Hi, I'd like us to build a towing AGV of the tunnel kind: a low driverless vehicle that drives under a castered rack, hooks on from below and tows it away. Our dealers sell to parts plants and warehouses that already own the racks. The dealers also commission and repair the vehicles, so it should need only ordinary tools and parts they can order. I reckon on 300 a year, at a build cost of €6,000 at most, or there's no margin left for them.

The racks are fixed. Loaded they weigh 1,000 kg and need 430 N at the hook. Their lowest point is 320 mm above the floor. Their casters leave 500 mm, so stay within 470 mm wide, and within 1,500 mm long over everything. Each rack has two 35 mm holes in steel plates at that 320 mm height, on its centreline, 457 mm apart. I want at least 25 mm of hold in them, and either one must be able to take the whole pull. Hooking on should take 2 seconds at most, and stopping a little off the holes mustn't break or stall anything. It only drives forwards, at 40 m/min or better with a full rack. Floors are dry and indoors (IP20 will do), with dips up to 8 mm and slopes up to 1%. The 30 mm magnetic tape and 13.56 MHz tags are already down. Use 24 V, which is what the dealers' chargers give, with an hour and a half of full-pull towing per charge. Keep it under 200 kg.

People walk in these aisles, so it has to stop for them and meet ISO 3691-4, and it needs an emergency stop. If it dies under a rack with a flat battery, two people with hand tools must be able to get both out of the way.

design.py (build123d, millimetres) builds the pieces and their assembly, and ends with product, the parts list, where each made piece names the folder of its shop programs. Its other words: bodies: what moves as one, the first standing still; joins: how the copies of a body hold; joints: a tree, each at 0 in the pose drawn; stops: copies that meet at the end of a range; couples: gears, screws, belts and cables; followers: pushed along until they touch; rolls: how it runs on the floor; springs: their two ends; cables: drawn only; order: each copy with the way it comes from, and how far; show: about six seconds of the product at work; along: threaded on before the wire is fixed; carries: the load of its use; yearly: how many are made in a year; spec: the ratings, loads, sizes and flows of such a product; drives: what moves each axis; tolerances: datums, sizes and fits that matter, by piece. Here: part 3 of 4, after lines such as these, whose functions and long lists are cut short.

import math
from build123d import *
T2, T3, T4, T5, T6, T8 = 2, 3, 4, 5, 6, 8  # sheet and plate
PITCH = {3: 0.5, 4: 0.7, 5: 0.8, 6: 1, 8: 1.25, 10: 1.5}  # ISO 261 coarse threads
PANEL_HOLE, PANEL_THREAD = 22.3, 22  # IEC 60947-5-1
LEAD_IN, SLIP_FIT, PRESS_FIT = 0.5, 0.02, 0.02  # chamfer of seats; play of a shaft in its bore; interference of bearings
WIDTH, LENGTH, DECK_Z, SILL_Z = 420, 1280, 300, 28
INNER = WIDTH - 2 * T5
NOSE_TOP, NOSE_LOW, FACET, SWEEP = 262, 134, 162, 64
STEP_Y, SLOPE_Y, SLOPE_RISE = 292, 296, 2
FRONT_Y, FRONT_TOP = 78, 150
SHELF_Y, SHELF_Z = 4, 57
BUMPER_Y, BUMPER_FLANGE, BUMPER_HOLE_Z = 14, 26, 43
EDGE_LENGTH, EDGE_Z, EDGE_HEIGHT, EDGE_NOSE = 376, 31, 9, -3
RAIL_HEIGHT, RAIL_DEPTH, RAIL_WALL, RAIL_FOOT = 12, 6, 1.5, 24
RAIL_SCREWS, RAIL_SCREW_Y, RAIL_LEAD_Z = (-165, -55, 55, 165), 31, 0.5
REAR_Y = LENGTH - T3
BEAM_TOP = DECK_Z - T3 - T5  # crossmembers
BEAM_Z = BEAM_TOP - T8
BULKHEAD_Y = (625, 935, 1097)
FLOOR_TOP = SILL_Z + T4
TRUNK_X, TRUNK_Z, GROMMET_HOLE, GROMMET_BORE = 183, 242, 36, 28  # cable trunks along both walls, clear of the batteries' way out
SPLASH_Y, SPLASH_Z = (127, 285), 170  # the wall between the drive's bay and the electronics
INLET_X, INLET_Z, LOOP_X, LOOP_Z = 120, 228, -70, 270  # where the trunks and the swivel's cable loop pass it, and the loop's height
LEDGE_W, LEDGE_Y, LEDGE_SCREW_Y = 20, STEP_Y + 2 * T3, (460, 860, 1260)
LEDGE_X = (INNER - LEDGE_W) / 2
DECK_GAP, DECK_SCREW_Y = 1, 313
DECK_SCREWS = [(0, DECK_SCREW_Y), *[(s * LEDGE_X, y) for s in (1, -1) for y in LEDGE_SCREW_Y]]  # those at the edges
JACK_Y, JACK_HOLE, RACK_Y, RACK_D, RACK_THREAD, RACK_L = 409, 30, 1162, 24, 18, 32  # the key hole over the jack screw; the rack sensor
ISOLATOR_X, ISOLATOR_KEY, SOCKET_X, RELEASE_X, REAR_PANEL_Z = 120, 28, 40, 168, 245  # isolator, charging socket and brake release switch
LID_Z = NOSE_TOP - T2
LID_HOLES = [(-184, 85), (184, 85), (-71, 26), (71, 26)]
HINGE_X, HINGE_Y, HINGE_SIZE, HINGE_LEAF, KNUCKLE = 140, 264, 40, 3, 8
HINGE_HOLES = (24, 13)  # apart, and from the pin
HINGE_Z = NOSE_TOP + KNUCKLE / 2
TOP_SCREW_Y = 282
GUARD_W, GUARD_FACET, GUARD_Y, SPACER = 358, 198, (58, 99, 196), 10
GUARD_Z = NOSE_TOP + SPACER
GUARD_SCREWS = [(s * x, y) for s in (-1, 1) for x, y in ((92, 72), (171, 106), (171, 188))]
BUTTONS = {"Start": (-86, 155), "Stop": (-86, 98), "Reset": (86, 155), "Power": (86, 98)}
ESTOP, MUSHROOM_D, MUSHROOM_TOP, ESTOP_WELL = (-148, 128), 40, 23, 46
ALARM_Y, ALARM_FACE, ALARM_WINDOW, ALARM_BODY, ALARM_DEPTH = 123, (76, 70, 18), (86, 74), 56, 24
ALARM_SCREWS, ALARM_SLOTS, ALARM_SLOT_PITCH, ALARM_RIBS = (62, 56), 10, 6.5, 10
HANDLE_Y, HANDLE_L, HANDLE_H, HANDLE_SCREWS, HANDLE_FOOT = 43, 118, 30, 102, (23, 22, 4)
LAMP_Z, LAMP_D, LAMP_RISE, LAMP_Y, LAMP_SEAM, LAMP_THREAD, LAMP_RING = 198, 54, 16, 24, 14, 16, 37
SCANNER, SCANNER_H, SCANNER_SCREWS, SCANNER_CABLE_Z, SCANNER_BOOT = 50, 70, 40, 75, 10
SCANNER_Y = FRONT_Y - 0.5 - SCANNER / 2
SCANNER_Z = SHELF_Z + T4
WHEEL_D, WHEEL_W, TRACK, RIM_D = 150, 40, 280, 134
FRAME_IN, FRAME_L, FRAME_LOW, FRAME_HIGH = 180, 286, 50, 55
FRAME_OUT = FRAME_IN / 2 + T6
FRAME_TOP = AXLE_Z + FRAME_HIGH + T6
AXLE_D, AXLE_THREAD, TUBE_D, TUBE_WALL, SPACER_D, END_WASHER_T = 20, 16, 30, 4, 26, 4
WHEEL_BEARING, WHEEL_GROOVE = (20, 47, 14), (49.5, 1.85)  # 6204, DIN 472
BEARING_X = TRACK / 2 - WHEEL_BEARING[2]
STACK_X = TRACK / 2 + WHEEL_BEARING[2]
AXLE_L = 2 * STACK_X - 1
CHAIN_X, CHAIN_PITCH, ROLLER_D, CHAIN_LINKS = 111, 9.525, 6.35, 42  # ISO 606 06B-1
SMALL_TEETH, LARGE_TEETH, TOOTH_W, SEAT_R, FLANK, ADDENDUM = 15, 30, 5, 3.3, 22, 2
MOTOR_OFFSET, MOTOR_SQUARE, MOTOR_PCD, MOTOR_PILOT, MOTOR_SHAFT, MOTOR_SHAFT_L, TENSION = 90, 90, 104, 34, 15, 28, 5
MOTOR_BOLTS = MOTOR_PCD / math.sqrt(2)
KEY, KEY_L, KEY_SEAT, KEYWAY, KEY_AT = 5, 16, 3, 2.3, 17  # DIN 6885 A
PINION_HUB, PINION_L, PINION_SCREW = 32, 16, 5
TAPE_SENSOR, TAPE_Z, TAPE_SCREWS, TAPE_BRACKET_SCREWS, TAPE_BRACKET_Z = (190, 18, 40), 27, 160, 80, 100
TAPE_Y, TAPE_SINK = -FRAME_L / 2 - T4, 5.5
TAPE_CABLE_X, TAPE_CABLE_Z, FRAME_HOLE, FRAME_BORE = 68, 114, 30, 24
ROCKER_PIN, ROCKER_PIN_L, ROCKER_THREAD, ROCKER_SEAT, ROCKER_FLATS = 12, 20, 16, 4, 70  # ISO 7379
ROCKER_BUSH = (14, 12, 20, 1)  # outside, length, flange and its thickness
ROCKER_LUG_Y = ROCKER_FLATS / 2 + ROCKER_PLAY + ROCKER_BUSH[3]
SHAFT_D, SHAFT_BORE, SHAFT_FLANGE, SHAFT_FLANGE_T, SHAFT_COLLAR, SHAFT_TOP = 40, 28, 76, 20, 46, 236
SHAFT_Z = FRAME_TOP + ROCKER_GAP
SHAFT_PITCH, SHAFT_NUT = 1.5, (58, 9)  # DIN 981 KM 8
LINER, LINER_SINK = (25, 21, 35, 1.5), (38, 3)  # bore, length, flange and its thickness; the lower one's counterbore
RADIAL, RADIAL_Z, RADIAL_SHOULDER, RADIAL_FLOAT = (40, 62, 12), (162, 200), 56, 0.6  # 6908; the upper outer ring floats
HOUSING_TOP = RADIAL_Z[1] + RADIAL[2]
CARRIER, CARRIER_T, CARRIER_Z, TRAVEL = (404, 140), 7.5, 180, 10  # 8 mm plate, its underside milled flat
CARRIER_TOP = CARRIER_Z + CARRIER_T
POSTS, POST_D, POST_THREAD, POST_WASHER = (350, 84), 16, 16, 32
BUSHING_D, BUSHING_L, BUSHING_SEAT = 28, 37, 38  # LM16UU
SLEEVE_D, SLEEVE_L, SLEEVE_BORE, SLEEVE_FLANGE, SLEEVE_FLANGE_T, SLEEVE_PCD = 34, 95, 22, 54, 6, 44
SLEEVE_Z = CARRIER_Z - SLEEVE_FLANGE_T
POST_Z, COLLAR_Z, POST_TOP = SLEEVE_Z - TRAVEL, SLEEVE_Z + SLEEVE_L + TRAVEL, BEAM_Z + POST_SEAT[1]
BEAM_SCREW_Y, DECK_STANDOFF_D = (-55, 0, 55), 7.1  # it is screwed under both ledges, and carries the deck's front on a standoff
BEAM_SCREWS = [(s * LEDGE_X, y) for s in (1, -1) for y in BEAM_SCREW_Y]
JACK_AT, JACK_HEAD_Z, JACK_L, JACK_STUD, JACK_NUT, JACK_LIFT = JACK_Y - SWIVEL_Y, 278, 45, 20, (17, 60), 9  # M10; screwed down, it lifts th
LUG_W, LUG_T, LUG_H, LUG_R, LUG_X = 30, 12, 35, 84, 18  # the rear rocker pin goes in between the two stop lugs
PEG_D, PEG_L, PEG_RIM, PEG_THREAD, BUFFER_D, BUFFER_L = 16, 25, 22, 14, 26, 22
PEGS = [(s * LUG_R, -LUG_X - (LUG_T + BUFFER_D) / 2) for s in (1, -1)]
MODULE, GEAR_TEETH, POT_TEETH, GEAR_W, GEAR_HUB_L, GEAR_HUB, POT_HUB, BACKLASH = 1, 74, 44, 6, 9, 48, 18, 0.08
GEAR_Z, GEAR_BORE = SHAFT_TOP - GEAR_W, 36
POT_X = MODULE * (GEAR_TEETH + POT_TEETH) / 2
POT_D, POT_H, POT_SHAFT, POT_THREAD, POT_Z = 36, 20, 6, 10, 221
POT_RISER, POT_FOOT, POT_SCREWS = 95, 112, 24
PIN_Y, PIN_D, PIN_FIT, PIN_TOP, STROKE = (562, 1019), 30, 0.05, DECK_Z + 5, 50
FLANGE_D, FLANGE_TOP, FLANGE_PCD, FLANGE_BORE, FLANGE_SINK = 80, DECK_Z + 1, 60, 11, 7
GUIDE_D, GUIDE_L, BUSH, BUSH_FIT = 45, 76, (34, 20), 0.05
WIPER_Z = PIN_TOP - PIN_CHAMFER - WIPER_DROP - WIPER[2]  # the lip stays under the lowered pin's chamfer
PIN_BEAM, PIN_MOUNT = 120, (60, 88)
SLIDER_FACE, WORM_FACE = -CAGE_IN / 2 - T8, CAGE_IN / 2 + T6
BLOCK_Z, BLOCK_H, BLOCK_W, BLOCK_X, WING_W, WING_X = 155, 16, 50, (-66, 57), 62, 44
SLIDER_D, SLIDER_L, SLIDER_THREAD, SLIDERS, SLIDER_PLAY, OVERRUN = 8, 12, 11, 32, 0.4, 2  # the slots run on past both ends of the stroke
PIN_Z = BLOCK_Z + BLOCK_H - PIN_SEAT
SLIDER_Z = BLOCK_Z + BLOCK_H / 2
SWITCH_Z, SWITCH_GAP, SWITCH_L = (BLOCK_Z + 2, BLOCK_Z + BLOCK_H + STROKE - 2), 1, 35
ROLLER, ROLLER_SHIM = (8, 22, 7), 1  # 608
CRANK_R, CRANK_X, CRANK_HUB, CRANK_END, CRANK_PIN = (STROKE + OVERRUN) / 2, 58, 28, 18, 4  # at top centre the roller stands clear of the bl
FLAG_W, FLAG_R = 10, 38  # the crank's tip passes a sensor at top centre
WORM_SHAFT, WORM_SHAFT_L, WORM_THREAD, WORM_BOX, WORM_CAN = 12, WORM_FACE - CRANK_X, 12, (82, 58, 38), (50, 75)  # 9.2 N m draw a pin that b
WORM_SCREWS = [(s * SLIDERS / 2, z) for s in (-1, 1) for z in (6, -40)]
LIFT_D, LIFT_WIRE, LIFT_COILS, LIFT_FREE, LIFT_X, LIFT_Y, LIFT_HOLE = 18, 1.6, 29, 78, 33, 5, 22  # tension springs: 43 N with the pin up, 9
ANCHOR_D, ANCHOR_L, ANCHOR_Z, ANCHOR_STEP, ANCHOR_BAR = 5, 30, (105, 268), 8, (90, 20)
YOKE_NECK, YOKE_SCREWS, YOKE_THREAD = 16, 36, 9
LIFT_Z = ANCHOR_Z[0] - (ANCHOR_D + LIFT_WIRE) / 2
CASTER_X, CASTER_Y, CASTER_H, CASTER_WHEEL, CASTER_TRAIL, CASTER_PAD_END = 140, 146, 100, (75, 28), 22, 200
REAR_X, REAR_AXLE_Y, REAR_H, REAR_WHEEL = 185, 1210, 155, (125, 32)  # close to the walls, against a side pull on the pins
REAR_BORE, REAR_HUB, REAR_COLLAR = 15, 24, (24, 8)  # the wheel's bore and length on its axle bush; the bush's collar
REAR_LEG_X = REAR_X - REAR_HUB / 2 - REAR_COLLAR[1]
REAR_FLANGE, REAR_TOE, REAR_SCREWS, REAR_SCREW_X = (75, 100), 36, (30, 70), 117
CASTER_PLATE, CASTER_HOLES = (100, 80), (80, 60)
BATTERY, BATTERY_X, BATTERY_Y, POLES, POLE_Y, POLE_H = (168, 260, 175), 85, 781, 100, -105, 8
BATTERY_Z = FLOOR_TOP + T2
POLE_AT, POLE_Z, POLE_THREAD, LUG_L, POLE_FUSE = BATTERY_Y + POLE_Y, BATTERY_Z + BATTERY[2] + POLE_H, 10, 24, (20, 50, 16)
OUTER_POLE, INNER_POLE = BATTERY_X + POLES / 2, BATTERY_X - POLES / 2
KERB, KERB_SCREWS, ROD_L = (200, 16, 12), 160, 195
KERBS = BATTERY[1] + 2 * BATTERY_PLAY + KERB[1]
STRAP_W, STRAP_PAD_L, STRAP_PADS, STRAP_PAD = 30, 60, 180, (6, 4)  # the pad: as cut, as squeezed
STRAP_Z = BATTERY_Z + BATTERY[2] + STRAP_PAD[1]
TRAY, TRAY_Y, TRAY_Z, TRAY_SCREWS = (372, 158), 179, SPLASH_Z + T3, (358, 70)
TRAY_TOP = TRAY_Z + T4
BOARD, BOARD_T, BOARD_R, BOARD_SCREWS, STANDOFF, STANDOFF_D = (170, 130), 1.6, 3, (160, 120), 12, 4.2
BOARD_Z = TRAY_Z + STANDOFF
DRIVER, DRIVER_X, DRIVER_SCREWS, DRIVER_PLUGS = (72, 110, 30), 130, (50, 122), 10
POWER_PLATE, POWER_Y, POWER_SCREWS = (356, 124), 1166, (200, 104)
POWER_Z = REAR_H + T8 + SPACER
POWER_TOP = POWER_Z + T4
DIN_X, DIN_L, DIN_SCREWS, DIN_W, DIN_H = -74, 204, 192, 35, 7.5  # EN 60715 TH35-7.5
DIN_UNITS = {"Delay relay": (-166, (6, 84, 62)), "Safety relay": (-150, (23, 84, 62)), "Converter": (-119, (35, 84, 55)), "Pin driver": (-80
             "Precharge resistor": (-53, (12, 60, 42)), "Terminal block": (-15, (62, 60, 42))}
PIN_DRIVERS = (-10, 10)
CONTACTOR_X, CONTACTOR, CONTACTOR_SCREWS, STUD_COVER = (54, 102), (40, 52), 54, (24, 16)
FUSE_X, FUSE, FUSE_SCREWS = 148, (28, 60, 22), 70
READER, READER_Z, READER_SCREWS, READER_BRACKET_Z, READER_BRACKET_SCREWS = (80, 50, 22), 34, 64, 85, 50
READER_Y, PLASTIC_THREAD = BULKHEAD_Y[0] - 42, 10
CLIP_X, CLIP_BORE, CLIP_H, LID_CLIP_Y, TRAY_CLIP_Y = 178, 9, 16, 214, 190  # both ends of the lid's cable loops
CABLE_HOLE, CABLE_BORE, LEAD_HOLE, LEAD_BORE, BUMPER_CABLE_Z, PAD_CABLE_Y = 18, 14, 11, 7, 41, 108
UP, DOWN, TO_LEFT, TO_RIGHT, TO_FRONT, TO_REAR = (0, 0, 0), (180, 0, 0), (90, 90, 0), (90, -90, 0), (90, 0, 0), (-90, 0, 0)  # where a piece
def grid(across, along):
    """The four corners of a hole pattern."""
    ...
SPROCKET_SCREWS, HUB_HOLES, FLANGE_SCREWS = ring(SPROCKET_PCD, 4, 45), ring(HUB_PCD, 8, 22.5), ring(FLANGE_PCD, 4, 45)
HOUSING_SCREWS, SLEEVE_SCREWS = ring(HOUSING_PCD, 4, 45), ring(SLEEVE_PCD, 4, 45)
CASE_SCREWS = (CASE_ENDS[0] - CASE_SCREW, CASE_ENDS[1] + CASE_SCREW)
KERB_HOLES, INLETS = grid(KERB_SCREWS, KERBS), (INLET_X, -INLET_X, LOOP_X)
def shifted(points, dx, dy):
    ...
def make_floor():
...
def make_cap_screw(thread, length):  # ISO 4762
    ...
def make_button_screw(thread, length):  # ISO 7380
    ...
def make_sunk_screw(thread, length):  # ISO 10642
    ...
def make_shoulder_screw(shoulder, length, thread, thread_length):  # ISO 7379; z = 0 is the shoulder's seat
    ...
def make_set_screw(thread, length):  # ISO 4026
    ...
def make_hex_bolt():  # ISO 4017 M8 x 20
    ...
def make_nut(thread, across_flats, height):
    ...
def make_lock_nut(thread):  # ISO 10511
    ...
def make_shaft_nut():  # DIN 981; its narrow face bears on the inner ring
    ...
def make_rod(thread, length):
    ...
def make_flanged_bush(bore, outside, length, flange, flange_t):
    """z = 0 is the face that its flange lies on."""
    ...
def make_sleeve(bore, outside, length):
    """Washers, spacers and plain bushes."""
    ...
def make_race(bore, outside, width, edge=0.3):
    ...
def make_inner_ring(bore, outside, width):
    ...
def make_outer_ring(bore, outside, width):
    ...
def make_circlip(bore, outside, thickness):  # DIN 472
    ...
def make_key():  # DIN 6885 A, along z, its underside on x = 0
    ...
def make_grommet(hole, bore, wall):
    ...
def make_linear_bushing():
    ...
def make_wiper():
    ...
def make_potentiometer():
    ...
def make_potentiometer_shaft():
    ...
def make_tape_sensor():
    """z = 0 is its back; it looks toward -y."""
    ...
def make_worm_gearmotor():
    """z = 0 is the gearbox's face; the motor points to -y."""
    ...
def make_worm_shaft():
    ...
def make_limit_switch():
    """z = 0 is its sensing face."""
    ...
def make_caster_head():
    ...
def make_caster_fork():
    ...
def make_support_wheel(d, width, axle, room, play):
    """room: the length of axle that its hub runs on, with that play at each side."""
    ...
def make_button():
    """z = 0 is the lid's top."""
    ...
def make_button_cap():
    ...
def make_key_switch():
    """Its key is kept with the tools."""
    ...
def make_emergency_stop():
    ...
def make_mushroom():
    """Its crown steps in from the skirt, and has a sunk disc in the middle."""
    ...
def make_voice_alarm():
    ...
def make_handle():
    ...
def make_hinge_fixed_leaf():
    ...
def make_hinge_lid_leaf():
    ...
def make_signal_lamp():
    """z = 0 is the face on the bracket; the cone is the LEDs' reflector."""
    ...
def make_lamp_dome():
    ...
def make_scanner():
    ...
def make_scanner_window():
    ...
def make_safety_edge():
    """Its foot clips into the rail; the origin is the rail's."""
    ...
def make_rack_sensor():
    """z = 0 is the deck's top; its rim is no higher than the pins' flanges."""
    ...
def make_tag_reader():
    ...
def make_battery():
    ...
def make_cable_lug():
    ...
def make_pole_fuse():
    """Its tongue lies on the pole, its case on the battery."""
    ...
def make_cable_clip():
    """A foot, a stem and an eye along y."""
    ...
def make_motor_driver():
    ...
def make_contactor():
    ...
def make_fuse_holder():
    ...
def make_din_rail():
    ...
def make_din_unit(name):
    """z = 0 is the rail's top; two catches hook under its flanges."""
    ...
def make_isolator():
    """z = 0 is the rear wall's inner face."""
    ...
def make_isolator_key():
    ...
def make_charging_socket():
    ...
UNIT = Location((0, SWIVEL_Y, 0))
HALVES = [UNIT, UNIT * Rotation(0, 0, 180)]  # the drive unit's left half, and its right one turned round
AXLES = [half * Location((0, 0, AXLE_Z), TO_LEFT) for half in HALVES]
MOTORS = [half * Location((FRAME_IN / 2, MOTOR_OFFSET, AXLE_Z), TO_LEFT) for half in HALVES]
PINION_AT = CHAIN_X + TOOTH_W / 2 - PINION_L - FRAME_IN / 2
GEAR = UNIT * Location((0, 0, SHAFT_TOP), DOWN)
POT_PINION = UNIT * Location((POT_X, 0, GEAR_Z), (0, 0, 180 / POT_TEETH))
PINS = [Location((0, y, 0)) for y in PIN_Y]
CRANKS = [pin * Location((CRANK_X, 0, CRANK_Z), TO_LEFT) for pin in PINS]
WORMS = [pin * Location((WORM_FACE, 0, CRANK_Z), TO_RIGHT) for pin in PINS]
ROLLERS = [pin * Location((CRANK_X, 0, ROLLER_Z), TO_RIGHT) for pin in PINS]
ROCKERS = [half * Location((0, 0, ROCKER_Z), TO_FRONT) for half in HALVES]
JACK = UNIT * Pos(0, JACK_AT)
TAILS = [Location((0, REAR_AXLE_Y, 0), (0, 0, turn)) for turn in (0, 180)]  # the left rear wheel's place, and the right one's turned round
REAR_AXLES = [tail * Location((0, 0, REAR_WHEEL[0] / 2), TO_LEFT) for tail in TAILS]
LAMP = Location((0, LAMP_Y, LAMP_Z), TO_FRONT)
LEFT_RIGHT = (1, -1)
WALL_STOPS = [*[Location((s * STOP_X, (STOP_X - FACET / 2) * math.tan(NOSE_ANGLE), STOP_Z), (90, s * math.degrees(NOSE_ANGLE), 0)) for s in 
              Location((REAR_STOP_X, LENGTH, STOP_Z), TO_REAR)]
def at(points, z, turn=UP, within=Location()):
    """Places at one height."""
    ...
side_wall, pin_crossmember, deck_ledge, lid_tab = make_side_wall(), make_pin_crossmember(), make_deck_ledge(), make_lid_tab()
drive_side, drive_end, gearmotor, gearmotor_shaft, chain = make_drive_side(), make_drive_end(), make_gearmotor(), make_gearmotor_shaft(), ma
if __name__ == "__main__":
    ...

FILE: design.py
    hub, tyre, wheel_sprocket, motor_sprocket, guide_sleeve = make_wheel_hub(), make_tyre(), make_wheel_sprocket(), make_motor_sprocket(), make_guide_sleeve()
    pin_frame, pin_guide, pin_block, battery, driver = make_pin_frame(), make_pin_guide(), make_pin_block(), make_battery(), make_motor_driver()
    button, button_cap, spacer, lock_nut = make_button(), make_button_cap(), make_sleeve(4.3, 10, SPACER), make_lock_nut(4)
    m3x6, m4x6, m4x8, m4x10, m4x20, m8x12, m8x16, m8x20 = (make_button_screw(*size) for size in ((3, 6), (4, 6), (4, 8), (4, 10), (4, 20), (8, 12), (8, 16), (8, 20)))
    m4x12_sunk, m6x16_cap, panel_nut = make_sunk_screw(4, 12), make_cap_screw(6, 16), make_nut(PANEL_THREAD, 26, 5)
    grommets = [*[(s * TRUNK_X, y + T3, TRUNK_Z) for y in BULKHEAD_Y[:2] for s in LEFT_RIGHT], *[(x, SPLASH_Y[1], INLET_Z) for x in INLETS]]
    handle_screws = [(s * HANDLE_SCREWS / 2, HANDLE_Y) for s in LEFT_RIGHT]

    assembly = Compound(children=[
        # the welded body
        Location((0, BULKHEAD_Y[0], SILL_Z)) * make_floor(),  # Floor-1
        *[Location((x, SHELF_Y, SILL_Z), TO_LEFT) * side_wall for x in (INNER / 2, -WIDTH / 2)],  # Side wall
        Location((0, FRONT_Y + T4, SILL_Z), TO_FRONT) * make_front_wall(),  # Front wall-1
        Location((0, LENGTH, SILL_Z), TO_FRONT) * make_rear_wall(),  # Rear wall-1
        Location((0, BULKHEAD_Y[0] + T3, FLOOR_TOP), TO_FRONT) * make_drive_bulkhead(),  # Drive bulkhead-1
        Location((0, BULKHEAD_Y[1] + T3, FLOOR_TOP), TO_FRONT) * make_battery_bulkhead(),  # Battery bulkhead-1
        Location((0, BULKHEAD_Y[2] + T3, FLOOR_TOP), TO_FRONT) * make_wheel_bulkhead(),  # Wheel bulkhead-1
        Location((0, FRONT_Y + T4, CASTER_H)) * make_caster_pad(),  # Caster pad-1
        Location((0, BULKHEAD_Y[2], REAR_H)) * make_wheel_pad(),  # Wheel pad-1
        *[pin * Pos(Z=BEAM_Z) * pin_crossmember for pin in PINS],  # Pin crossmember
        *[Location((s * LEDGE_X, LEDGE_Y, BEAM_TOP)) * deck_ledge for s in LEFT_RIGHT],  # Deck ledge
        Location((0, TRAY_Y, SPLASH_Z)) * make_splash_wall(),  # Splash wall-1
        Location((0, SHELF_Y, SHELF_Z - T3)) * make_shelf(),  # Shelf-1
        Location((0, BUMPER_Y, SILL_Z)) * make_bumper_plate(),  # Bumper plate-1
        Location((0, 0, NOSE_LOW)) * make_nose_floor(),  # Nose floor-1
        Location((0, LAMP_Y, NOSE_LOW + T2)) * make_lamp_bracket(),  # Lamp bracket-1
        Location((0, 0, NOSE_LOW)) * make_nose_face(),  # Nose face-1
        Location((0, 0, LID_Z)) * make_nose_top(),  # Nose top-1
        *[Location((x, y, LID_Z - T4), (0, 0, turn)) * lid_tab for (x, y), turn in zip(LID_HOLES, (-90, 90, 0, 0))],  # Lid tab
        Location((0, HINGE_Y + HINGE_HOLES[1], LID_Z - T6)) * make_hinge_bar(),  # Hinge bar-1
        *[Location(place, TO_FRONT) * make_grommet(GROMMET_HOLE, GROMMET_BORE, T3) for place in grommets],  # Grommet
        Location((0, PAD_CABLE_Y, CASTER_H + T8), DOWN) * make_grommet(CABLE_HOLE, CABLE_BORE, T8),  # Pad grommet-1
        *[place * make_grommet(LEAD_HOLE, LEAD_BORE, T4) for place in (Location((0, FRONT_Y + T4, BUMPER_CABLE_Z), TO_FRONT), UNIT * Location((TAPE_CABLE_X, -FRAME_L / 2, TAPE_CABLE_Z), TO_REAR))],  # Lead grommet
        # the drive unit
        UNIT * Pos(Z=FRAME_TOP - T6) * make_drive_top(),  # Drive frame top-1
        *[axle * Pos(Z=FRAME_IN / 2) * drive_side for axle in AXLES],  # Drive frame side
        *[half * Location((0, T4 - FRAME_L / 2, FRAME_TOP - T6), TO_FRONT) * drive_end for half in HALVES],  # Drive frame end
        AXLES[0] * make_axle_tube(),  # Axle tube-1
        *[UNIT * Pos(s * LUG_X, LUG_R, FRAME_TOP) * make_stop_lug() for s in LEFT_RIGHT],  # Stop lug
        *[rocker * Pos(Z=ROCKER_LUG_Y) * make_rocker_lug() for rocker in ROCKERS],  # Rocker lug
        *[rocker * Pos(Z=ROCKER_LUG_Y) * make_flanged_bush(ROCKER_PIN + BUSH_FIT, ROCKER_BUSH[0] + BUSH_FIT, *ROCKER_BUSH[1:]) for rocker in ROCKERS],  # Rocker bush
        UNIT * Location((0, 0, FRAME_TOP), DOWN) * make_grommet(FRAME_HOLE, FRAME_BORE, T6),  # Frame grommet-1
        *[motor * gearmotor for motor in MOTORS],  # Drive gearmotor
        *[motor * gearmotor_shaft for motor in MOTORS],  # Gearmotor shaft
        *[place * make_sleeve(8.4, 16, 1.6) for motor in MOTORS for place in at(grid(MOTOR_BOLTS, MOTOR_BOLTS), T6, UP, motor)],  # Motor washer
        *[place * make_hex_bolt() for motor in MOTORS for place in at(grid(MOTOR_BOLTS, MOTOR_BOLTS), T6 + 1.6, UP, motor)],  # Motor bolt
        *[motor * Pos(MOTOR_SHAFT / 2 - KEY_SEAT, 0, KEY_AT) * make_key() for motor in MOTORS],  # Key
        *[motor * Pos(Z=PINION_AT) * motor_sprocket for motor in MOTORS],  # Motor sprocket
        *[motor * Location((MOTOR_SHAFT / 2 - KEY_SEAT + KEY + 6, 0, PINION_AT + PINION_SCREW), TO_LEFT) * make_set_screw(4, 6) for motor in MOTORS],  # Sprocket set screw
        AXLES[0] * Pos(Z=-AXLE_L / 2) * make_axle(),  # Axle-1
        *[axle * Pos(Z=FRAME_OUT) * make_wheel_spacer() for axle in AXLES],  # Wheel spacer
        *[axle * Pos(Z=TRACK / 2) * hub for axle in AXLES],  # Wheel hub
        *[axle * Pos(Z=TRACK / 2) * tyre for axle in AXLES],  # Tyre
        *[axle * Pos(Z=x) * make_inner_ring(*WHEEL_BEARING) for axle in AXLES for x in (BEARING_X, TRACK / 2)],  # Wheel bearing inner

        *[axle * Pos(Z=x) * make_outer_ring(*WHEEL_BEARING) for axle in AXLES for x in (BEARING_X, TRACK / 2)],  # Wheel bearing outer
        *[axle * Pos(Z=STACK_X) * make_circlip(42, WHEEL_GROOVE[0], 1.75) for axle in AXLES],  # Wheel circlip
        *[axle * Pos(Z=CHAIN_X - TOOTH_W / 2) * wheel_sprocket for axle in AXLES],  # Wheel sprocket
        *[place * m6x16_cap for axle in AXLES for place in at(SPROCKET_SCREWS, CHAIN_X - TOOTH_W / 2, DOWN, axle)],  # Sprocket screw
        *[axle * Pos(Z=STACK_X) * make_axle_washer() for axle in AXLES],  # Axle washer
        *[axle * Pos(Z=STACK_X + END_WASHER_T) * m8x16 for axle in AXLES],  # Axle screw
        *[axle * Pos(Z=CHAIN_X) * chain for axle in AXLES],  # Chain
        *[axle * Pos(Z=CHAIN_X) * make_chain_guard() for axle in AXLES],  # Chain guard
        *[half * Location((CHAIN_X, y, FRAME_TOP - T6 - T2), DOWN) * m4x8 for half in HALVES for y in CASE_SCREWS],  # Chain guard screw
        UNIT * Location((0, -FRAME_L / 2, TAPE_Z + TAPE_SENSOR[2] / 2), TO_FRONT) * make_tape_bracket(),  # Tape sensor bracket-1
        *[UNIT * Location((s * TAPE_BRACKET_SCREWS / 2, TAPE_Y, TAPE_BRACKET_Z), TO_FRONT) * m4x8 for s in LEFT_RIGHT],  # Tape bracket screw
        UNIT * Location((0, TAPE_Y, TAPE_Z + TAPE_SENSOR[2] / 2), TO_FRONT) * make_tape_sensor(),  # Tape sensor-1
        *[UNIT * Location((s * TAPE_SCREWS / 2, TAPE_Y - TAPE_SENSOR[1] + TAPE_SINK, TAPE_Z + TAPE_SENSOR[2] / 2), TO_FRONT) * make_button_screw(4, 16) for s in LEFT_RIGHT],  # Tape sensor screw
        # swivel and suspension
        UNIT * Pos(Z=SHAFT_Z) * make_swivel_shaft(),  # Swivel shaft-1
        *[rocker * Pos(Z=ROCKER_FLATS / 2 - ROCKER_SEAT) * make_shoulder_screw(ROCKER_PIN, ROCKER_PIN_L, 10, ROCKER_THREAD) for rocker in ROCKERS],  # Rocker pin
        *[UNIT * Location((0, 0, z), turn) * make_flanged_bush(LINER[0], SHAFT_BORE + BUSH_FIT, *LINER[1:]) for z, turn in ((SHAFT_Z + LINER_SINK[1], UP), (SHAFT_TOP, DOWN))],  # Shaft liner
        UNIT * Pos(Z=CARRIER_Z) * make_swivel_housing(),  # Swivel housing-1
        *[UNIT * Pos(Z=z) * make_inner_ring(*RADIAL) for z in RADIAL_Z],  # Swivel bearing inner
        *[UNIT * Pos(Z=z) * make_outer_ring(*RADIAL) for z in RADIAL_Z],  # Swivel bearing outer
        UNIT * Pos(Z=RADIAL_Z[0] + RADIAL[2]) * make_bearing_spacer(),  # Bearing spacer-1
        UNIT * Pos(Z=HOUSING_TOP) * make_shaft_nut(),  # Shaft nut-1
        UNIT * Pos(Z=CARRIER_Z) * make_carrier(),  # Carrier plate-1
        *[place * make_cap_screw(6, 20) for place in at(HOUSING_SCREWS, CARRIER_TOP, UP, UNIT)],  # Housing screw
        *[place * guide_sleeve for place in at(grid(*POSTS), SLEEVE_Z, UP, UNIT)],  # Guide sleeve
        *[UNIT * Pos(x, y, SLEEVE_Z + z) * make_linear_bushing() for x, y in grid(*POSTS) for z in (BUSHING_SEAT - BUSHING_L, SLEEVE_L - BUSHING_SEAT)],  # Linear bushing
        *[place * make_cap_screw(4, 12) for place in at(sleeve_screws(), SLEEVE_Z, DOWN, UNIT)],  # Sleeve screw
        *[place * make_stop_buffer() for place in at(PEGS, CARRIER_Z, DOWN, UNIT)],  # Stop buffer
        *[place * make_stop_peg() for place in at(PEGS, CARRIER_Z - PEG_L, UP, UNIT)],  # Stop peg
        *[place * m8x20 for place in at(PEGS, CARRIER_TOP, UP, UNIT)],  # Peg screw
        *[place * make_suspension_spring() for place in at(grid(*POSTS), CARRIER_TOP, UP, UNIT)],  # Suspension spring
        *[place * make_guide_post() for place in at(grid(*POSTS), POST_Z, UP, UNIT)],  # Guide post
        *[place * make_post_washer() for place in at(grid(*POSTS), POST_Z, DOWN, UNIT)],  # Post washer
        *[place * m8x16 for place in at(grid(*POSTS), POST_Z - END_WASHER_T, DOWN, UNIT)],  # Post end screw
        UNIT * Pos(Z=BEAM_Z) * make_drive_crossmember(),  # Drive crossmember-1
        Location((0, DECK_SCREW_Y, BEAM_Z)) * make_sleeve(4, DECK_STANDOFF_D, T8 + T5),  # Deck standoff-1
        *[place * m8x20 for place in at(grid(*POSTS), BEAM_TOP, UP, UNIT)],  # Post screw
        *[place * make_sunk_screw(5, 12) for place in at(BEAM_SCREWS, BEAM_TOP + T5, UP, UNIT)],  # Crossmember screw
        JACK * Pos(Z=CARRIER_Z + 0.5 + JACK_STUD) * make_rod(10, JACK_STUD),  # Jack stud-1
        JACK * Pos(Z=CARRIER_TOP) * make_nut(10, *JACK_NUT),  # Jack nut-1
        JACK * Pos(Z=BEAM_TOP) * make_jack_cup(),  # Jack cup-1
        JACK * Pos(Z=JACK_HEAD_Z) * make_cap_screw(10, JACK_L),  # Jack screw-1
        GEAR * make_steering_gear(),  # Steering gear-1
        POT_PINION * make_steering_pinion(),  # Steering pinion-1
        *[gear * Location(((d - SLIP_FIT) / 2 + 6, 0, GEAR_W + GEAR_HUB_L / 2), TO_LEFT) * make_set_screw(4, 6) for gear, d in ((GEAR, GEAR_BORE), (POT_PINION, POT_SHAFT))],  # Gear set screw
        UNIT * Pos(POT_X, 0, CARRIER_TOP) * make_pot_bracket(),  # Potentiometer bracket-1
        UNIT * Pos(POT_X, 0, POT_Z) * make_potentiometer(),  # Steering potentiometer-1
        UNIT * Pos(POT_X, 0, POT_Z) * make_potentiometer_shaft(),  # Potentiometer shaft-1
        UNIT * Pos(POT_X, 0, POT_Z + T2) * make_nut(POT_THREAD, 14, 3),  # Potentiometer nut-1
        *[UNIT * Pos(POT_FOOT, s * POT_SCREWS / 2, CARRIER_TOP + T2) * m4x8 for s in LEFT_RIGHT],  # Potentiometer screw
        # the tow pins
        *[pin * Pos(Z=BEAM_Z) * pin_frame for pin in PINS],  # Pin frame
        *[pin * Location((WORM_FACE, 0, BEAM_Z), TO_RIGHT) * make_pin_motor_plate() for pin in PINS],  # Pin motor plate
        *[pin * Location((0, BLOCK_W / 2 + T5, BEAM_Z - T8 - ANCHOR_BAR[1] / 2), TO_FRONT) * make_anchor_bar() for pin in PINS],  # Anchor bar
        *[pin * Pos(Z=BEAM_Z) * pin_guide for pin in PINS],  # Pin guide
        *[pin * Pos(Z=z) * make_race(PIN_D, BUSH[0] + BUSH_FIT, BUSH[1]) for pin in PINS for z in (WIPER_Z - BUSH[1], FLANGE_TOP - GUIDE_L)],  # Pin bush
        *[pin * Pos(Z=WIPER_Z) * make_wiper() for pin in PINS],  # Pin wiper
        *[place * m6x16_cap for pin in PINS for place in at(FLANGE_SCREWS, FLANGE_TOP - FLANGE_SINK, UP, pin)],  # Flange screw
        *[pin * Pos(Z=PIN_Z) * make_tow_pin() for pin in PINS],  # Tow pin
        *[pin * Pos(Z=BLOCK_Z) * pin_block for pin in PINS],  # Pin block
        *[pin * Location((0, 0, BLOCK_Z), DOWN) * make_cap_screw(8, 20) for pin in PINS],  # Pin screw
        *[pin * Pos(Z=BLOCK_Z + BLOCK_H) * make_pin_buffer() for pin in PINS],  # Pin buffer
        *[pin * Location((0, BLOCK_W / 2 + T5, SLIDER_Z), TO_FRONT) * make_spring_yoke() for pin in PINS],  # Spring yoke
        *[pin * Location((s * YOKE_SCREWS / 2, BLOCK_W / 2 + T5, SLIDER_Z), TO_REAR) * make_cap_screw(5, 12) for pin in PINS for s in LEFT_RIGHT],  # Yoke screw
        *[pin * Location((BLOCK_X[0], s * SLIDERS / 2, SLIDER_Z), TO_RIGHT) * make_shoulder_screw(SLIDER_D, SLIDER_L, 6, SLIDER_THREAD) for pin in PINS for s in (1, -1)],  # Slider screw
        *[pin * Location((s * LIFT_X, BLOCK_W / 2, z), TO_FRONT) * make_shoulder_screw(ANCHOR_D, ANCHOR_L, 4, T5) for pin in PINS for s in LEFT_RIGHT for z in ANCHOR_Z],  # Spring anchor
        *[pin * Pos(s * LIFT_X, LIFT_Y, LIFT_Z) * make_pin_spring() for pin in PINS for s in LEFT_RIGHT],  # Pin spring
        *[worm * make_worm_gearmotor() for worm in WORMS],  # Pin gearmotor
        *[worm * make_worm_shaft() for worm in WORMS],  # Pin motor shaft
        *[place * make_sunk_screw(5, 16) for worm in WORMS for place in at(WORM_SCREWS, T6, UP, worm)],  # Pin motor screw
        *[crank * make_crank() for crank in CRANKS],  # Crank
        *[crank * Location((-CRANK_HUB / 2, 0, T8 / 2), TO_LEFT) * make_race(2.4, CRANK_PIN + 2 * PRESS_FIT, CRANK_HUB) for crank in CRANKS],  # Crank pin
        *[roller * Pos(Z=z) * make_sleeve(8.1, 12, ROLLER_SHIM) for roller in ROLLERS for z in (0, ROLLER_SHIM + ROLLER[2])],  # Roller shim
        *[roller * Pos(Z=ROLLER_SHIM) * make_inner_ring(*ROLLER) for roller in ROLLERS],  # Roller inner
        *[roller * Pos(Z=ROLLER_SHIM) * make_outer_ring(*ROLLER) for roller in ROLLERS],  # Roller outer
        *[roller * Pos(Z=2 * ROLLER_SHIM + ROLLER[2]) * m8x16 for roller in ROLLERS],  # Roller screw
        *[pin * Location((BLOCK_X[0] - SWITCH_GAP, 0, z), TO_RIGHT) * make_limit_switch() for pin in PINS for z in SWITCH_Z],  # Limit switch
        *[pin * Location((SLIDER_FACE, 0, z), TO_RIGHT) * make_nut(8, 13, 4) for pin in PINS for z in SWITCH_Z],  # Limit switch nut
        *[crank * Pos(0, FLAG_R, T8 + SWITCH_GAP) * make_limit_switch() for crank in CRANKS],  # Crank sensor
        *[crank * Pos(0, FLAG_R, WORM_FACE - CRANK_X) * make_nut(8, 13, 4) for crank in CRANKS],  # Crank sensor nut
        *[place * m8x16 for pin in PINS for place in at(grid(*PIN_MOUNT), BEAM_TOP, UP, pin)],  # Pin unit screw
        # support wheels
        *[Location((s * CASTER_X, CASTER_Y, CASTER_H)) * make_caster_head() for s in LEFT_RIGHT],  # Caster head
        *[Location((s * CASTER_X, CASTER_Y, CASTER_H)) * make_caster_fork() for s in LEFT_RIGHT],  # Caster fork
        *[Location((s * CASTER_X, CASTER_Y + CASTER_TRAIL, CASTER_WHEEL[0] / 2), TO_LEFT) * make_support_wheel(*CASTER_WHEEL, 10, CASTER_WHEEL[1] + 4, 0.05) for s in LEFT_RIGHT],  # Caster wheel
        *[tail * Pos(REAR_LEG_X, 0, REAR_H) * make_rear_wheel_bracket() for tail in TAILS],  # Rear wheel bracket
        *[axle * Pos(Z=REAR_X - REAR_HUB / 2) * make_flanged_bush(10.2, REAR_BORE, REAR_HUB + REAR_COLLAR[1], *REAR_COLLAR) for axle in REAR_AXLES],  # Rear axle bush
        *[axle * Pos(Z=REAR_X) * make_support_wheel(*REAR_WHEEL, REAR_BORE, REAR_HUB, 0.2) for axle in REAR_AXLES],  # Rear wheel
        *[axle * Pos(Z=REAR_X + REAR_HUB / 2) * make_button_screw(10, 50) for axle in REAR_AXLES],  # Rear axle screw
        *[axle * Location((0, 0, REAR_LEG_X - T6), DOWN) * make_lock_nut(10) for axle in REAR_AXLES],  # Rear axle nut
        *[place * m8x12 for s in LEFT_RIGHT for place in at(shifted(grid(*CASTER_HOLES), s * CASTER_X, CASTER_Y), CASTER_H - T4, DOWN)],  # Caster screw
        *[place * m8x16 for tail in TAILS for place in at(shifted(grid(*REAR_SCREWS), REAR_SCREW_X, 0), REAR_H - T6, DOWN, tail)],  # Rear wheel screw
        # sensors and safeguards
        Location((0, SCANNER_Y, SHELF_Z)) * make_scanner_plate(),  # Scanner plate-1
        Location((0, SCANNER_Y, SCANNER_Z)) * make_scanner(),  # Laser scanner-1
        Location((0, SCANNER_Y, SCANNER_Z)) * make_scanner_window(),  # Scanner window-1
        *[Location((s * SCANNER_SCREWS / 2, SCANNER_Y, SHELF_Z - T3), DOWN) * make_cap_screw(3, 12) for s in LEFT_RIGHT],  # Scanner screw
        Location((0, BUMPER_Y, EDGE_Z)) * make_bumper_rail(),  # Bumper rail-1
        Location((0, BUMPER_Y, EDGE_Z)) * make_safety_edge(),  # Bumper safety edge-1
        *[Location((x, RAIL_SCREW_Y, EDGE_Z - RAIL_HEIGHT / 2), DOWN) * m3x6 for x in RAIL_SCREWS],  # Rail screw
        LAMP * make_signal_lamp(),  # Signal lamp-1
        LAMP * make_lamp_dome(),  # Lamp dome-1
        Location((0, LAMP_Y + T3, LAMP_Z), TO_REAR) * panel_nut,  # Lamp nut-1
        Location((0, RACK_Y, DECK_Z)) * make_rack_sensor(),  # Rack sensor-1
        Location((0, RACK_Y, DECK_Z - T3), DOWN) * make_nut(RACK_THREAD, 24, 4),  # Rack sensor nut-1
        Location((0, READER_Y, READER_Z + READER[2])) * make_tag_reader(),  # Tag reader-1
        Location((0, BULKHEAD_Y[0], READER_Z + READER[2])) * make_reader_bracket(),  # Reader bracket-1
        *[Location((s * READER_SCREWS / 2, READER_Y, READER_Z + READER[2] + T2)) * m4x10 for s in LEFT_RIGHT],  # Reader screw
        *[Location((s * READER_BRACKET_SCREWS / 2, BULKHEAD_Y[0] - T2, READER_BRACKET_Z), TO_FRONT) * make_button_screw(3, 5) for s in LEFT_RIGHT],  # Reader bracket screw
        # batteries and switchgear
        Location((0, BATTERY_Y, FLOOR_TOP)) * make_battery_tray(),  # Battery tray-1
        *[Location((0, BATTERY_Y + k * KERBS / 2, BATTERY_Z)) * make_battery_kerb() for k in (1, -1)],  # Battery kerb
        *[place * make_button_screw(4, 20) for place in at(shifted(KERB_HOLES, 0, BATTERY_Y), BATTERY_Z + KERB[2])],  # Kerb screw
        *[Location((0, BATTERY_Y + k * KERBS / 2, BATTERY_Z + 1 + ROD_L)) * make_rod(6, ROD_L) for k in (1, -1)],  # Tie rod
        *[Location((s * BATTERY_X, BATTERY_Y, BATTERY_Z)) * battery for s in LEFT_RIGHT],  # Battery
        Location((0, BATTERY_Y, STRAP_Z)) * make_battery_strap(),  # Battery strap-1
        *[Location((0, BATTERY_Y + k * STRAP_PADS / 2, STRAP_Z)) * make_strap_pad() for k in (1, -1)],  # Strap pad
        *[Location((0, BATTERY_Y + k * KERBS / 2, STRAP_Z + T6)) * make_lock_nut(6) for k in (1, -1)],  # Strap nut
        Location((OUTER_POLE, POLE_AT, POLE_Z)) * make_pole_fuse(),  # Battery fuse-1
        *[Location((x, POLE_AT, POLE_Z)) * make_cable_lug() for x in (INNER_POLE, -INNER_POLE, -OUTER_POLE)],  # Cable lug
        *[Location((x, POLE_AT, POLE_Z + T2)) * make_cap_screw(6, 10) for x in (OUTER_POLE, INNER_POLE, -INNER_POLE, -OUTER_POLE)],  # Pole screw
        Location((0, POWER_Y, POWER_Z)) * make_power_plate(),  # Power plate-1
        *[place * spacer for place in at(shifted(grid(*POWER_SCREWS), 0, POWER_Y), POWER_Z - SPACER)],  # Power plate spacer
        *[place * m4x20 for place in at(shifted(grid(*POWER_SCREWS), 0, POWER_Y), POWER_TOP)],  # Power plate screw
        Location((DIN_X, POWER_Y, POWER_TOP)) * make_din_rail(),  # DIN rail-1
        Location((DIN_UNITS["Delay relay"][0], POWER_Y, POWER_TOP + DIN_H)) * make_din_unit("Delay relay"),  # Delay relay-1
        Location((DIN_UNITS["Safety relay"][0], POWER_Y, POWER_TOP + DIN_H)) * make_din_unit("Safety relay"),  # Safety relay-1
        Location((DIN_UNITS["Converter"][0], POWER_Y, POWER_TOP + DIN_H)) * make_din_unit("Converter"),  # Converter-1
        *[Location((DIN_UNITS["Pin driver"][0] + dx, POWER_Y, POWER_TOP + DIN_H)) * make_din_unit("Pin driver") for dx in PIN_DRIVERS],  # Pin driver
        Location((DIN_UNITS["Precharge resistor"][0], POWER_Y, POWER_TOP + DIN_H)) * make_din_unit("Precharge resistor"),  # Precharge resistor-1
        Location((DIN_UNITS["Terminal block"][0], POWER_Y, POWER_TOP + DIN_H)) * make_din_unit("Terminal block"),  # Terminal block-1
        *[Location((x, POWER_Y, POWER_TOP)) * make_contactor() for x in CONTACTOR_X],  # Contactor
        Location((FUSE_X, POWER_Y, POWER_TOP)) * make_fuse_holder(),  # Main fuse-1
        *[Location((x, POWER_Y + y, POWER_TOP + foot)) * m4x6 for (x, y), foot in zip(power_screws(), (1, 1, *[T2] * 6))],  # Switchgear screw
        Location((ISOLATOR_X, REAR_Y, REAR_PANEL_Z), TO_REAR) * make_isolator(),  # Isolator switch-1
        Location((ISOLATOR_X, REAR_Y, REAR_PANEL_Z), TO_REAR) * make_isolator_key(),  # Isolator key-1
        Location((SOCKET_X, LENGTH, REAR_PANEL_Z), TO_REAR) * make_charging_socket(),  # Charging socket-1
        *[Location((x, y, REAR_PANEL_Z), turn) * panel_nut for x, y, turn in ((ISOLATOR_X, LENGTH, TO_REAR), (SOCKET_X, REAR_Y, TO_FRONT))],  # Rear panel nut
        # controller and drivers
        Location((0, TRAY_Y, TRAY_Z)) * make_control_tray(),  # Control tray-1
        *[place * m4x8 for place in at(shifted(grid(*TRAY_SCREWS), 0, TRAY_Y), TRAY_TOP)],  # Tray screw
        *[place * make_sleeve(3, STANDOFF_D, STANDOFF) for place in at(shifted(board_screws(), 0, TRAY_Y), TRAY_Z)],  # Standoff
        Location((0, TRAY_Y, BOARD_Z)) * make_controller_board(),  # Controller board-1
        *[place * m3x6 for place in at(shifted(board_screws(), 0, TRAY_Y), BOARD_Z + BOARD_T)],  # Board screw
        *[Location((s * DRIVER_X, TRAY_Y, TRAY_TOP)) * driver for s in LEFT_RIGHT],  # Motor driver
        *[place * m4x6 for place in at(shifted(driver_screws(), 0, TRAY_Y), TRAY_TOP + T3)],  # Driver screw
        *[Location((s * CLIP_X, y, z), turn) * make_cable_clip() for y, z, turn in ((TRAY_CLIP_Y, TRAY_TOP, UP), (LID_CLIP_Y, LID_Z, DOWN)) for s in LEFT_RIGHT],  # Cable clip
        Location((RELEASE_X, LENGTH, REAR_PANEL_Z), TO_REAR) * make_key_switch(),  # Brake release switch-1
        Location((RELEASE_X, REAR_Y, REAR_PANEL_Z), TO_FRONT) * panel_nut,  # Release switch nut-1
        # deck and lid
        Location((0, STEP_Y, DECK_Z)) * make_deck(),  # Deck-1
        *[place * make_sunk_screw(4, 8) for place in at(DECK_SCREWS, DECK_Z)],  # Deck screw
        Location((0, TOP_SCREW_Y, NOSE_TOP)) * m4x6,  # Nose top screw-1
        Location((0, 0, LID_Z)) * make_lid(),  # Lid-1
        Location((0, HINGE_Y - HINGE_HOLES[1], LID_Z - T6)) * make_lid_bar(),  # Lid bar-1
        *[Location((s * HINGE_X, HINGE_Y, HINGE_Z)) * make_hinge_fixed_leaf() for s in LEFT_RIGHT],  # Hinge fixed leaf
        *[Location((s * HINGE_X, HINGE_Y, HINGE_Z)) * make_hinge_lid_leaf() for s in LEFT_RIGHT],  # Hinge lid leaf
        *[place * make_sunk_screw(4, 10) for side in (1, -1) for place in at(hinge_screws(side), NOSE_TOP + HINGE_LEAF)],  # Hinge screw
        Location((0, HANDLE_Y, NOSE_TOP)) * make_handle(),  # Handle-1
        *[place * m4x12_sunk for place in at(handle_screws, NOSE_TOP + HANDLE_FOOT[2])],  # Handle screw
        *[place * lock_nut for place in at(handle_screws, LID_Z, DOWN)],  # Handle nut
        *[place * button for place in at([BUTTONS["Start"]], NOSE_TOP)],  # Start button
        *[place * button_cap for place in at([BUTTONS["Start"]], NOSE_TOP)],  # Start cap
        *[place * button for place in at([BUTTONS["Stop"]], NOSE_TOP)],  # Stop button
        *[place * button_cap for place in at([BUTTONS["Stop"]], NOSE_TOP)],  # Stop cap
        *[place * button for place in at([BUTTONS["Reset"]], NOSE_TOP)],  # Reset button
        *[place * button_cap for place in at([BUTTONS["Reset"]], NOSE_TOP)],  # Reset cap
        *[place * button for place in at([BUTTONS["Power"]], NOSE_TOP)],  # Power button
        *[place * button_cap for place in at([BUTTONS["Power"]], NOSE_TOP)],  # Power cap
        *[place * make_emergency_stop() for place in (Location((*ESTOP, NOSE_TOP)), *WALL_STOPS)],  # Emergency stop
        *[place * make_mushroom() for place in (Location((*ESTOP, NOSE_TOP)), *WALL_STOPS)],  # Emergency stop head
        *[place * panel_nut for place in at([*BUTTONS.values(), ESTOP], LID_Z, DOWN)],  # Button nut
        *[place * Location((0, 0, -wall), DOWN) * panel_nut for place, wall in zip(WALL_STOPS, (T2, T2, T3))],  # Stop nut
        Location((0, ALARM_Y, NOSE_TOP)) * make_voice_alarm(),  # Voice alarm-1
        *[place * m4x10 for place in at(shifted(grid(*ALARM_SCREWS), 0, ALARM_Y), LID_Z, DOWN)],  # Alarm screw
        *[place * spacer for place in at(GUARD_SCREWS, NOSE_TOP)],  # Guard spacer
        Location((0, 0, GUARD_Z)) * make_guard_plate(),  # Guard plate-1
        *[place * m4x20 for place in at(GUARD_SCREWS, GUARD_Z + T2)],  # Guard screw
        *[place * lock_nut for place in at(GUARD_SCREWS, LID_Z, DOWN)],  # Guard nut
    ])


# ================================================================ the product
S235, C45, FREE, GALVANISED, STAINLESS = "mild steel S235", "steel C45", "free-cutting steel 11SMnPb30", "galvanised steel DX51D", "stainless steel 304"
WHITE, PLATED, BLACK, STEEL = "#e9eaea paint", "zinc steel", "blackened steel", "stainless steel"
ABOVE, BELOW, LEFT, RIGHT, FRONT, REAR = [0, 0, 1], [0, 0, -1], [1, 0, 0], [-1, 0, 0], [0, -1, 0], [0, 1, 0]
SIDES, ENDS, OUTWARD = ("left", "right"), ("front", "rear"), (LEFT, RIGHT)


def made(name, material, finish):
    return {name: {"folder": name.lower().replace(" ", "_"), "material": material, "finish": finish}}


def bought(name, what, finish=None, grams=None, **more):
    return {name: {"bought": what, **({"finish": finish} if finish else {}), **({"grams": grams} if grams else {}), **more}}


def thread(d, start, end, male=False, pitch=None, x=0, y=0):
    return {"male": male, "d": d, "pitch": pitch or PITCH[d], "from": [x, y, start], "to": [x, y, end]}

def some(name, count, batch=0):
    """The names of `count` copies; batch 1 gives the next so many."""
    return [f"{name}-{batch * count + k + 1}" for k in range(count)]


def each(*names, batch=0):
    return [f"{name}-{batch + 1}" for name in names]


def put(copies, way, travel):
    return {"put": [copies] if isinstance(copies, str) else copies, "from": way, "travel": travel}


def first(*copies):
    return {"put": list(copies)}


def group(name, steps):
    return {"group": name, "steps": steps}


def joined(how, copy, *others):
    return [[copy, other, how] for other in others]


def hinge(name, on, place, axis, **more):
    return {"name": name, "type": "hinge", "on": on, "moves": name, "at": list(place), "axis": axis, **more}


DRIVE_MOTOR = "brushless gear motor 24 V 300 W 3000 rpm, 90 frame, gearhead 15:1, 12.9 N m at its shaft, Hall encoder, spring-applied brake with hand release, leads with plugs"
PIN_MOTOR = "worm gear motor 5882, 24 V 70 W, 30 rpm 10 N m, self-locking, suppressed, cross-drilled shaft, lead with plug"
POTENTIOMETER, HINGE = "conductive plastic potentiometer 5 kohm, 345 degrees", "stainless torque hinge 40 x 40, 2 N m"
CASTER, PLAIN_WHEEL = "swivel caster 75 x 28, urethane, ball bearings, 150 kg", "caster wheel 125 x 32, urethane, ball bearing, axle bush for M10, 200 kg"
LASER, SIGNAL = "laser scanner Hokuyo UST-05LN, 24 V 3 W, 270 degrees", "LED signal lamp 54 mm, three colours, 24 V 1.5 W"
MUSHROOM, ISOLATOR = "emergency stop button 22 mm, 2 NC, twist to release", "battery isolator switch 48 V 100 A"
SWIVEL_BEARING, PROXIMITY = "ball bearing 6908-2RS, 40 x 62 x 12", "inductive limit switch M8, 2 mm, PNP, 24 V, with plug"
PUSH_BUTTONS = [f"push button 22 mm, {contacts}, 24 V, {colour}" for contacts, colour in (("1 NO", "green"), ("1 NC", "red"), ("1 NO", "amber"), ("2 NO", "white"))]
LOCKED = " with thread lock"
PANEL_MALE = [thread(PANEL_THREAD, 0, -14, True, 1)]

PIECES = [
    *[made(name, S235, WHITE) for name in ("Floor", "Side wall", "Front wall", "Rear wall", "Drive bulkhead", "Battery bulkhead", "Wheel bulkhead", "Caster pad", "Wheel pad",
                                           "Pin crossmember", "Deck ledge", "Shelf", "Bumper plate", "Nose floor", "Lamp bracket", "Nose face", "Nose top", "Lid tab",
                                           "Splash wall", "Hinge bar", "Deck", "Lid", "Lid bar", "Guard plate")],
    *[made(name, S235, PLATED) for name in ("Drive frame top", "Drive frame side", "Drive frame end", "Axle tube", "Stop lug", "Rocker lug", "Carrier plate", "Potentiometer bracket", "Pin frame",
                                            "Pin motor plate", "Anchor bar", "Spring yoke", "Pin block", "Crank", "Chain guard", "Battery strap", "Battery kerb", "Power plate", "Control tray",
                                            "Drive crossmember", "Rear wheel bracket")],
    *[made(name, C45, BLACK) for name in ("Motor sprocket", "Wheel sprocket", "Axle", "Wheel hub", "Swivel shaft", "Swivel housing", "Pin guide")],
    *[made(name, FREE, BLACK) for name in ("Wheel spacer", "Axle washer", "Post washer", "Guide sleeve", "Stop peg", "Jack cup", "Steering gear")],
    *[made(name, STAINLESS, STEEL) for name in ("Tape sensor bracket", "Reader bracket")],
    *[made(name, "spring steel", BLACK) for name in ("Suspension spring", "Pin spring")],
    made("Battery tray", GALVANISED, PLATED), made("Bearing spacer", S235, BLACK), made("Guide post", C45, "steel"), made("Tow pin", "hardened shaft steel", BLACK), made("Steering pinion", "brass C360", "brass"),
    made("Tyre", "rubber NR", "black rubber"), *[made(name, "rubber NBR", "black rubber") for name in ("Stop buffer", "Pin buffer")], made("Strap pad", "foam", "black foam"),
    made("Scanner plate", S235, "black paint"), made("Bumper rail", "aluminium 6063-T6", "aluminium"), made("Controller board", "FR4", "green"),

    bought("Drive gearmotor", DRIVE_MOTOR, "dark grey paint", 4400, threads=[thread(8, 0, -16, x=x, y=y) for x, y in grid(MOTOR_BOLTS, MOTOR_BOLTS)]),
    bought("Gearmotor shaft", DRIVE_MOTOR, "steel", 65),
    bought("Chain", f"roller chain 06B-1, {CHAIN_LINKS} links", BLACK, 165, material="steel"),
    bought("Key", "parallel key DIN 6885 A 5 x 5 x 16", "steel", 3, material="steel"),
    bought("Wheel bearing inner", "BEARING 6204"), bought("Wheel bearing outer", "BEARING 6204"),
    bought("Roller inner", "BEARING 608"), bought("Roller outer", "BEARING 608"),
    bought("Swivel bearing inner", SWIVEL_BEARING, "steel", 40), bought("Swivel bearing outer", SWIVEL_BEARING, "steel", 72),
    bought("Shaft nut", "slotted lock nut KM 8, M40 x 1.5" + LOCKED, "steel", 85, material="steel", threads=[thread(SHAFT_D, 0, SHAFT_NUT[1], pitch=SHAFT_PITCH)]),
    bought("Shaft liner", "flanged plastic bush 25 x 28 x 21", "#3a3f45 plastic", 4, material="PA6"),
    bought("Rocker pin", "shoulder screw ISO 7379 12 x 20, M10" + LOCKED, BLACK, 42, material="steel", threads=[thread(10, 0, -ROCKER_THREAD, True)]),
    bought("Rocker bush", "wrapped flanged bush DU 12 x 14 x 12, PTFE lined", "bronze", 5, material="bronze"),
    bought("Jack nut", "hexagon spacer nut M10 x 60", PLATED, 80, material="steel", threads=[thread(10, 0, JACK_NUT[1])]),
    bought("Jack stud", "ROD M10x20" + LOCKED), bought("Jack screw", "ISO4762 M10x45 with nylon locking patch", BLACK),
    bought("Wheel circlip", "circlip DIN 472 47 x 1.75", BLACK, 7, material="spring steel", flexible=True),
    bought("Linear bushing", "linear ball bushing LM16UU, 16 x 28 x 37", "steel", 69),
    bought("Steering potentiometer", POTENTIOMETER, "aluminium", 55, threads=[thread(POT_THREAD, 0, 8, True, 0.75)]), bought("Potentiometer shaft", POTENTIOMETER, "steel", 6),
    bought("Potentiometer nut", "panel nut M10 x 0.75", PLATED, 2, threads=[thread(POT_THREAD, 0, 3, pitch=0.75)]),
    bought("Tape sensor", "magnetic tape sensor, 16 points, RS-485, 24 V 1 W, IP65", "black plastic", 250),
    bought("Pin bush", "wrapped plain bush DU 30 x 34 x 20, PTFE lined", "bronze", 30, material="bronze"),
    bought("Pin wiper", "rod wiper 30 x 40 x 5/8, steel case", "black rubber", 9, material="rubber NBR"),
    bought("Pin gearmotor", PIN_MOTOR, "zinc steel", 1200, threads=[thread(5, 0, -WORM_THREAD, x=x, y=y) for x, y in WORM_SCREWS]), bought("Pin motor shaft", PIN_MOTOR, "steel", 26),
    bought("Crank pin", "spring pin ISO 8752 4 x 28", BLACK, 2, material="spring steel"),
    bought("Roller shim", "shim ring 8 x 12 x 1", "steel", 0.5, material="steel"),
    *[bought(name, PROXIMITY, "chrome", 15, threads=[thread(8, 0, SWITCH_L - 8, True, 1)]) for name in ("Limit switch", "Crank sensor")],
    *[bought(name, "ISO4035 M8x1") for name in ("Limit switch nut", "Crank sensor nut")],
    bought("Slider screw", "shoulder screw ISO 7379 8 x 12, M6" + LOCKED, BLACK, 12, material="steel", threads=[thread(6, 0, -SLIDER_THREAD, True)]),
    bought("Spring anchor", "shoulder screw 5 x 30, M4" + LOCKED, BLACK, 7, material="steel", threads=[thread(4, 0, -T5, True)]),
    bought("Caster head", CASTER, PLATED, 250), bought("Caster fork", CASTER, PLATED, 300), bought("Caster wheel", CASTER, "#b5442a plastic", 250),
    bought("Rear axle bush", PLAIN_WHEEL, PLATED, 40), bought("Rear wheel", PLAIN_WHEEL, "#b5442a plastic", 720),
    bought("Laser scanner", LASER, "black plastic", 100, threads=[thread(3, 0, 7, x=s * SCANNER_SCREWS / 2) for s in LEFT_RIGHT]), bought("Scanner window", LASER, "black plastic", 30),
    bought("Bumper safety edge", "safety edge 9 x 15, 8.2 kohm end resistor", "black rubber", 50, material="rubber EPDM"),
    bought("Signal lamp", SIGNAL, "#6f7a76 plastic", 50, threads=[thread(PANEL_THREAD, 0, -LAMP_THREAD, True, 1)]), bought("Lamp dome", SIGNAL, "clear", 10, material="PC"),
    bought("Rack sensor", "reflex photoelectric sensor M18, PNP, 24 V, with plug", "#d9dcde plastic", 30, threads=[thread(RACK_THREAD, 0, -RACK_L, True, 1)]),
    bought("Rack sensor nut", "panel nut M18 x 1", "black plastic", 2, threads=[thread(RACK_THREAD, 0, 4, pitch=1)]),
    bought("Tag reader", "RFID tag reader 13.56 MHz, RS-485, 24 V 1 W", "black plastic", 150, threads=[thread(4, 0, -PLASTIC_THREAD, x=s * READER_SCREWS / 2) for s in LEFT_RIGHT]),
    bought("Battery", "sealed lead-acid battery 12 V 60 Ah with carrying handle", "#3a3f45 plastic", 19000,
           threads=[thread(6, BATTERY[2] + POLE_H, BATTERY[2] + POLE_H - POLE_THREAD, x=s * POLES / 2, y=POLE_Y) for s in LEFT_RIGHT]),
    bought("Battery fuse", "pole-mounted fuse holder with strip fuse 60 A", "black plastic", 35), bought("Cable lug", "tubular cable lug 10 mm2, M6", "zinc steel", 5, material="copper"),
    bought("Cable clip", "self-adhesive stand-off cable clip 9 mm", "#e4e0d4 plastic", 2, material="PA6"),
    bought("DIN rail", "top-hat rail EN 60715 TH35-7.5", PLATED, 68, material="steel"),
    bought("Safety relay", "safety relay 24 V 2 W for stop button and 8.2 kohm edge, monitored reset, 4 NO contacts, DIN rail clip", "yellow plastic", 150),
    bought("Delay relay", "on-delay timer relay 24 V, 1 s, 1 NO, DIN rail clip", "grey plastic", 35),
    bought("Converter", "DC/DC converter 24 V to 24 V 100 W, common minus, DIN rail clip", "grey plastic", 250),
    bought("Terminal block", "distribution terminal block with branch fuses, 3 poles 60 A, DIN rail clip", "#8d9299 plastic", 140),
    bought("Pin driver", "DC motor driver 24 V 6 A, current limit, run input, fault output, DIN rail clip", "grey plastic", 90),
    bought("Precharge resistor", "wirewound resistor 10 ohm, DIN rail clip", "grey plastic", 40),
    bought("Contactor", "DC contactor 100 A, mirror contact, terminal cover, coil 24 V 3 W with suppressor", "black plastic", 200),
    bought("Brake release switch", "key switch 22 mm, 1 NO + 2 NC, 24 V 2 A", "black plastic", 35, threads=PANEL_MALE),
    bought("Main fuse", "covered fuse holder with strip fuse 50 A", "black plastic", 60),
    bought("Isolator switch", ISOLATOR, "black plastic", 110, threads=[thread(PANEL_THREAD, 0, 14, True, 1)]), bought("Isolator key", ISOLATOR, "red plastic", 8),
    bought("Charging socket", "charging socket 2 poles 25 A with break contact", "chrome", 35, threads=[thread(PANEL_THREAD, 0, -26, True, 1)]),
    bought("Motor driver", "brushless motor driver 24 V, 15 A, 25 A peak, CAN, enable input, plug-in terminals", "black paint", 300),
    *[bought(name, f"rubber grommet {size}", "black rubber", grams, material="rubber EPDM") for name, size, grams in (("Grommet", "36 x 28 x 3", 5), ("Pad grommet", "18 x 14 x 8", 2), ("Lead grommet", "11 x 7 x 4", 1), ("Frame grommet", "30 x 24 x 6", 4))],
    bought("Hinge fixed leaf", HINGE, STEEL, 25), bought("Hinge lid leaf", HINGE, STEEL, 20),
    bought("Handle", "stainless bow handle 118 mm", "chrome", 85, material="stainless steel 304"),
    *[bought(f"{name} button", what, "aluminium", 30, threads=PANEL_MALE) for name, what in zip(BUTTONS, PUSH_BUTTONS)],
    *[bought(f"{name} cap", what, f"{shade} plastic", 3) for name, what, shade in zip(BUTTONS, PUSH_BUTTONS, ("#17944d", "#7d1420", "#eeb088", "#d9dcde"))],
    bought("Emergency stop", MUSHROOM, "black plastic", 35, threads=PANEL_MALE), bought("Emergency stop head", MUSHROOM, "#c8161d plastic", 14),
    *[bought(name, "panel nut M22 x 1", "black plastic", 2, threads=[thread(PANEL_THREAD, 0, 5, pitch=1)]) for name in ("Button nut", "Stop nut", "Lamp nut", "Rear panel nut", "Release switch nut")],
    bought("Voice alarm", "voice alarm speaker 24 V 3 W", "#454b57 plastic", 160, threads=[thread(4, 0, PLASTIC_THREAD, x=x, y=y) for x, y in grid(*ALARM_SCREWS)]),
    *[bought(name, "spacer 4.3 x 10 x 10, black anodised", "black paint", 2, material="aluminium") for name in ("Guard spacer", "Power plate spacer")],

    *[bought(name, "ISO7380 M4x6" + LOCKED) for name in ("Switchgear screw", "Driver screw")],
    *[bought(name, "ISO7380 M4x8" + LOCKED) for name in ("Tape bracket screw", "Chain guard screw", "Potentiometer screw", "Tray screw")],
    *[bought(name, "ISO7380 M4x10") for name in ("Reader screw", "Alarm screw")],  # no thread lock in plastics
    *[bought(name, "ISO7380 M4x20", BLACK) for name in ("Power plate screw", "Kerb screw", "Guard screw")],
    *[bought(name, "ISO7380 M8x16" + LOCKED) for name in ("Axle screw", "Post end screw", "Pin unit screw", "Roller screw", "Rear wheel screw")],
    *[bought(name, "ISO7380 M8x20" + LOCKED) for name in ("Post screw", "Peg screw")],
    *[bought(name, "ISO4762 M6x16" + LOCKED, BLACK) for name in ("Sprocket screw", "Flange screw")],
    *[bought(name, "ISO4026 M4x6" + LOCKED) for name in ("Sprocket set screw", "Gear set screw")],
    *[bought(name, "ISO10511 M4") for name in ("Handle nut", "Guard nut")],
    *[bought(name, size + LOCKED) for name, size in (
        ("Motor bolt", "ISO4017 M8x20"), ("Housing screw", "ISO4762 M6x20"), ("Sleeve screw", "ISO4762 M4x12"), ("Pin screw", "ISO4762 M8x20"), ("Yoke screw", "ISO4762 M5x12"),
        ("Pin motor screw", "ISO10642 M5x16"), ("Tie rod", "ROD M6x195"), ("Rail screw", "ISO7380 M3x6"), ("Reader bracket screw", "ISO7380 M3x5"),
        ("Caster screw", "ISO7380 M8x12"), ("Crossmember screw", "ISO10642 M5x12"))],
    bought("Rear axle screw", "ISO7380 M10x50"), bought("Rear axle nut", "ISO7040 M10"), bought("Deck standoff", "STANDOFF M4x13"),
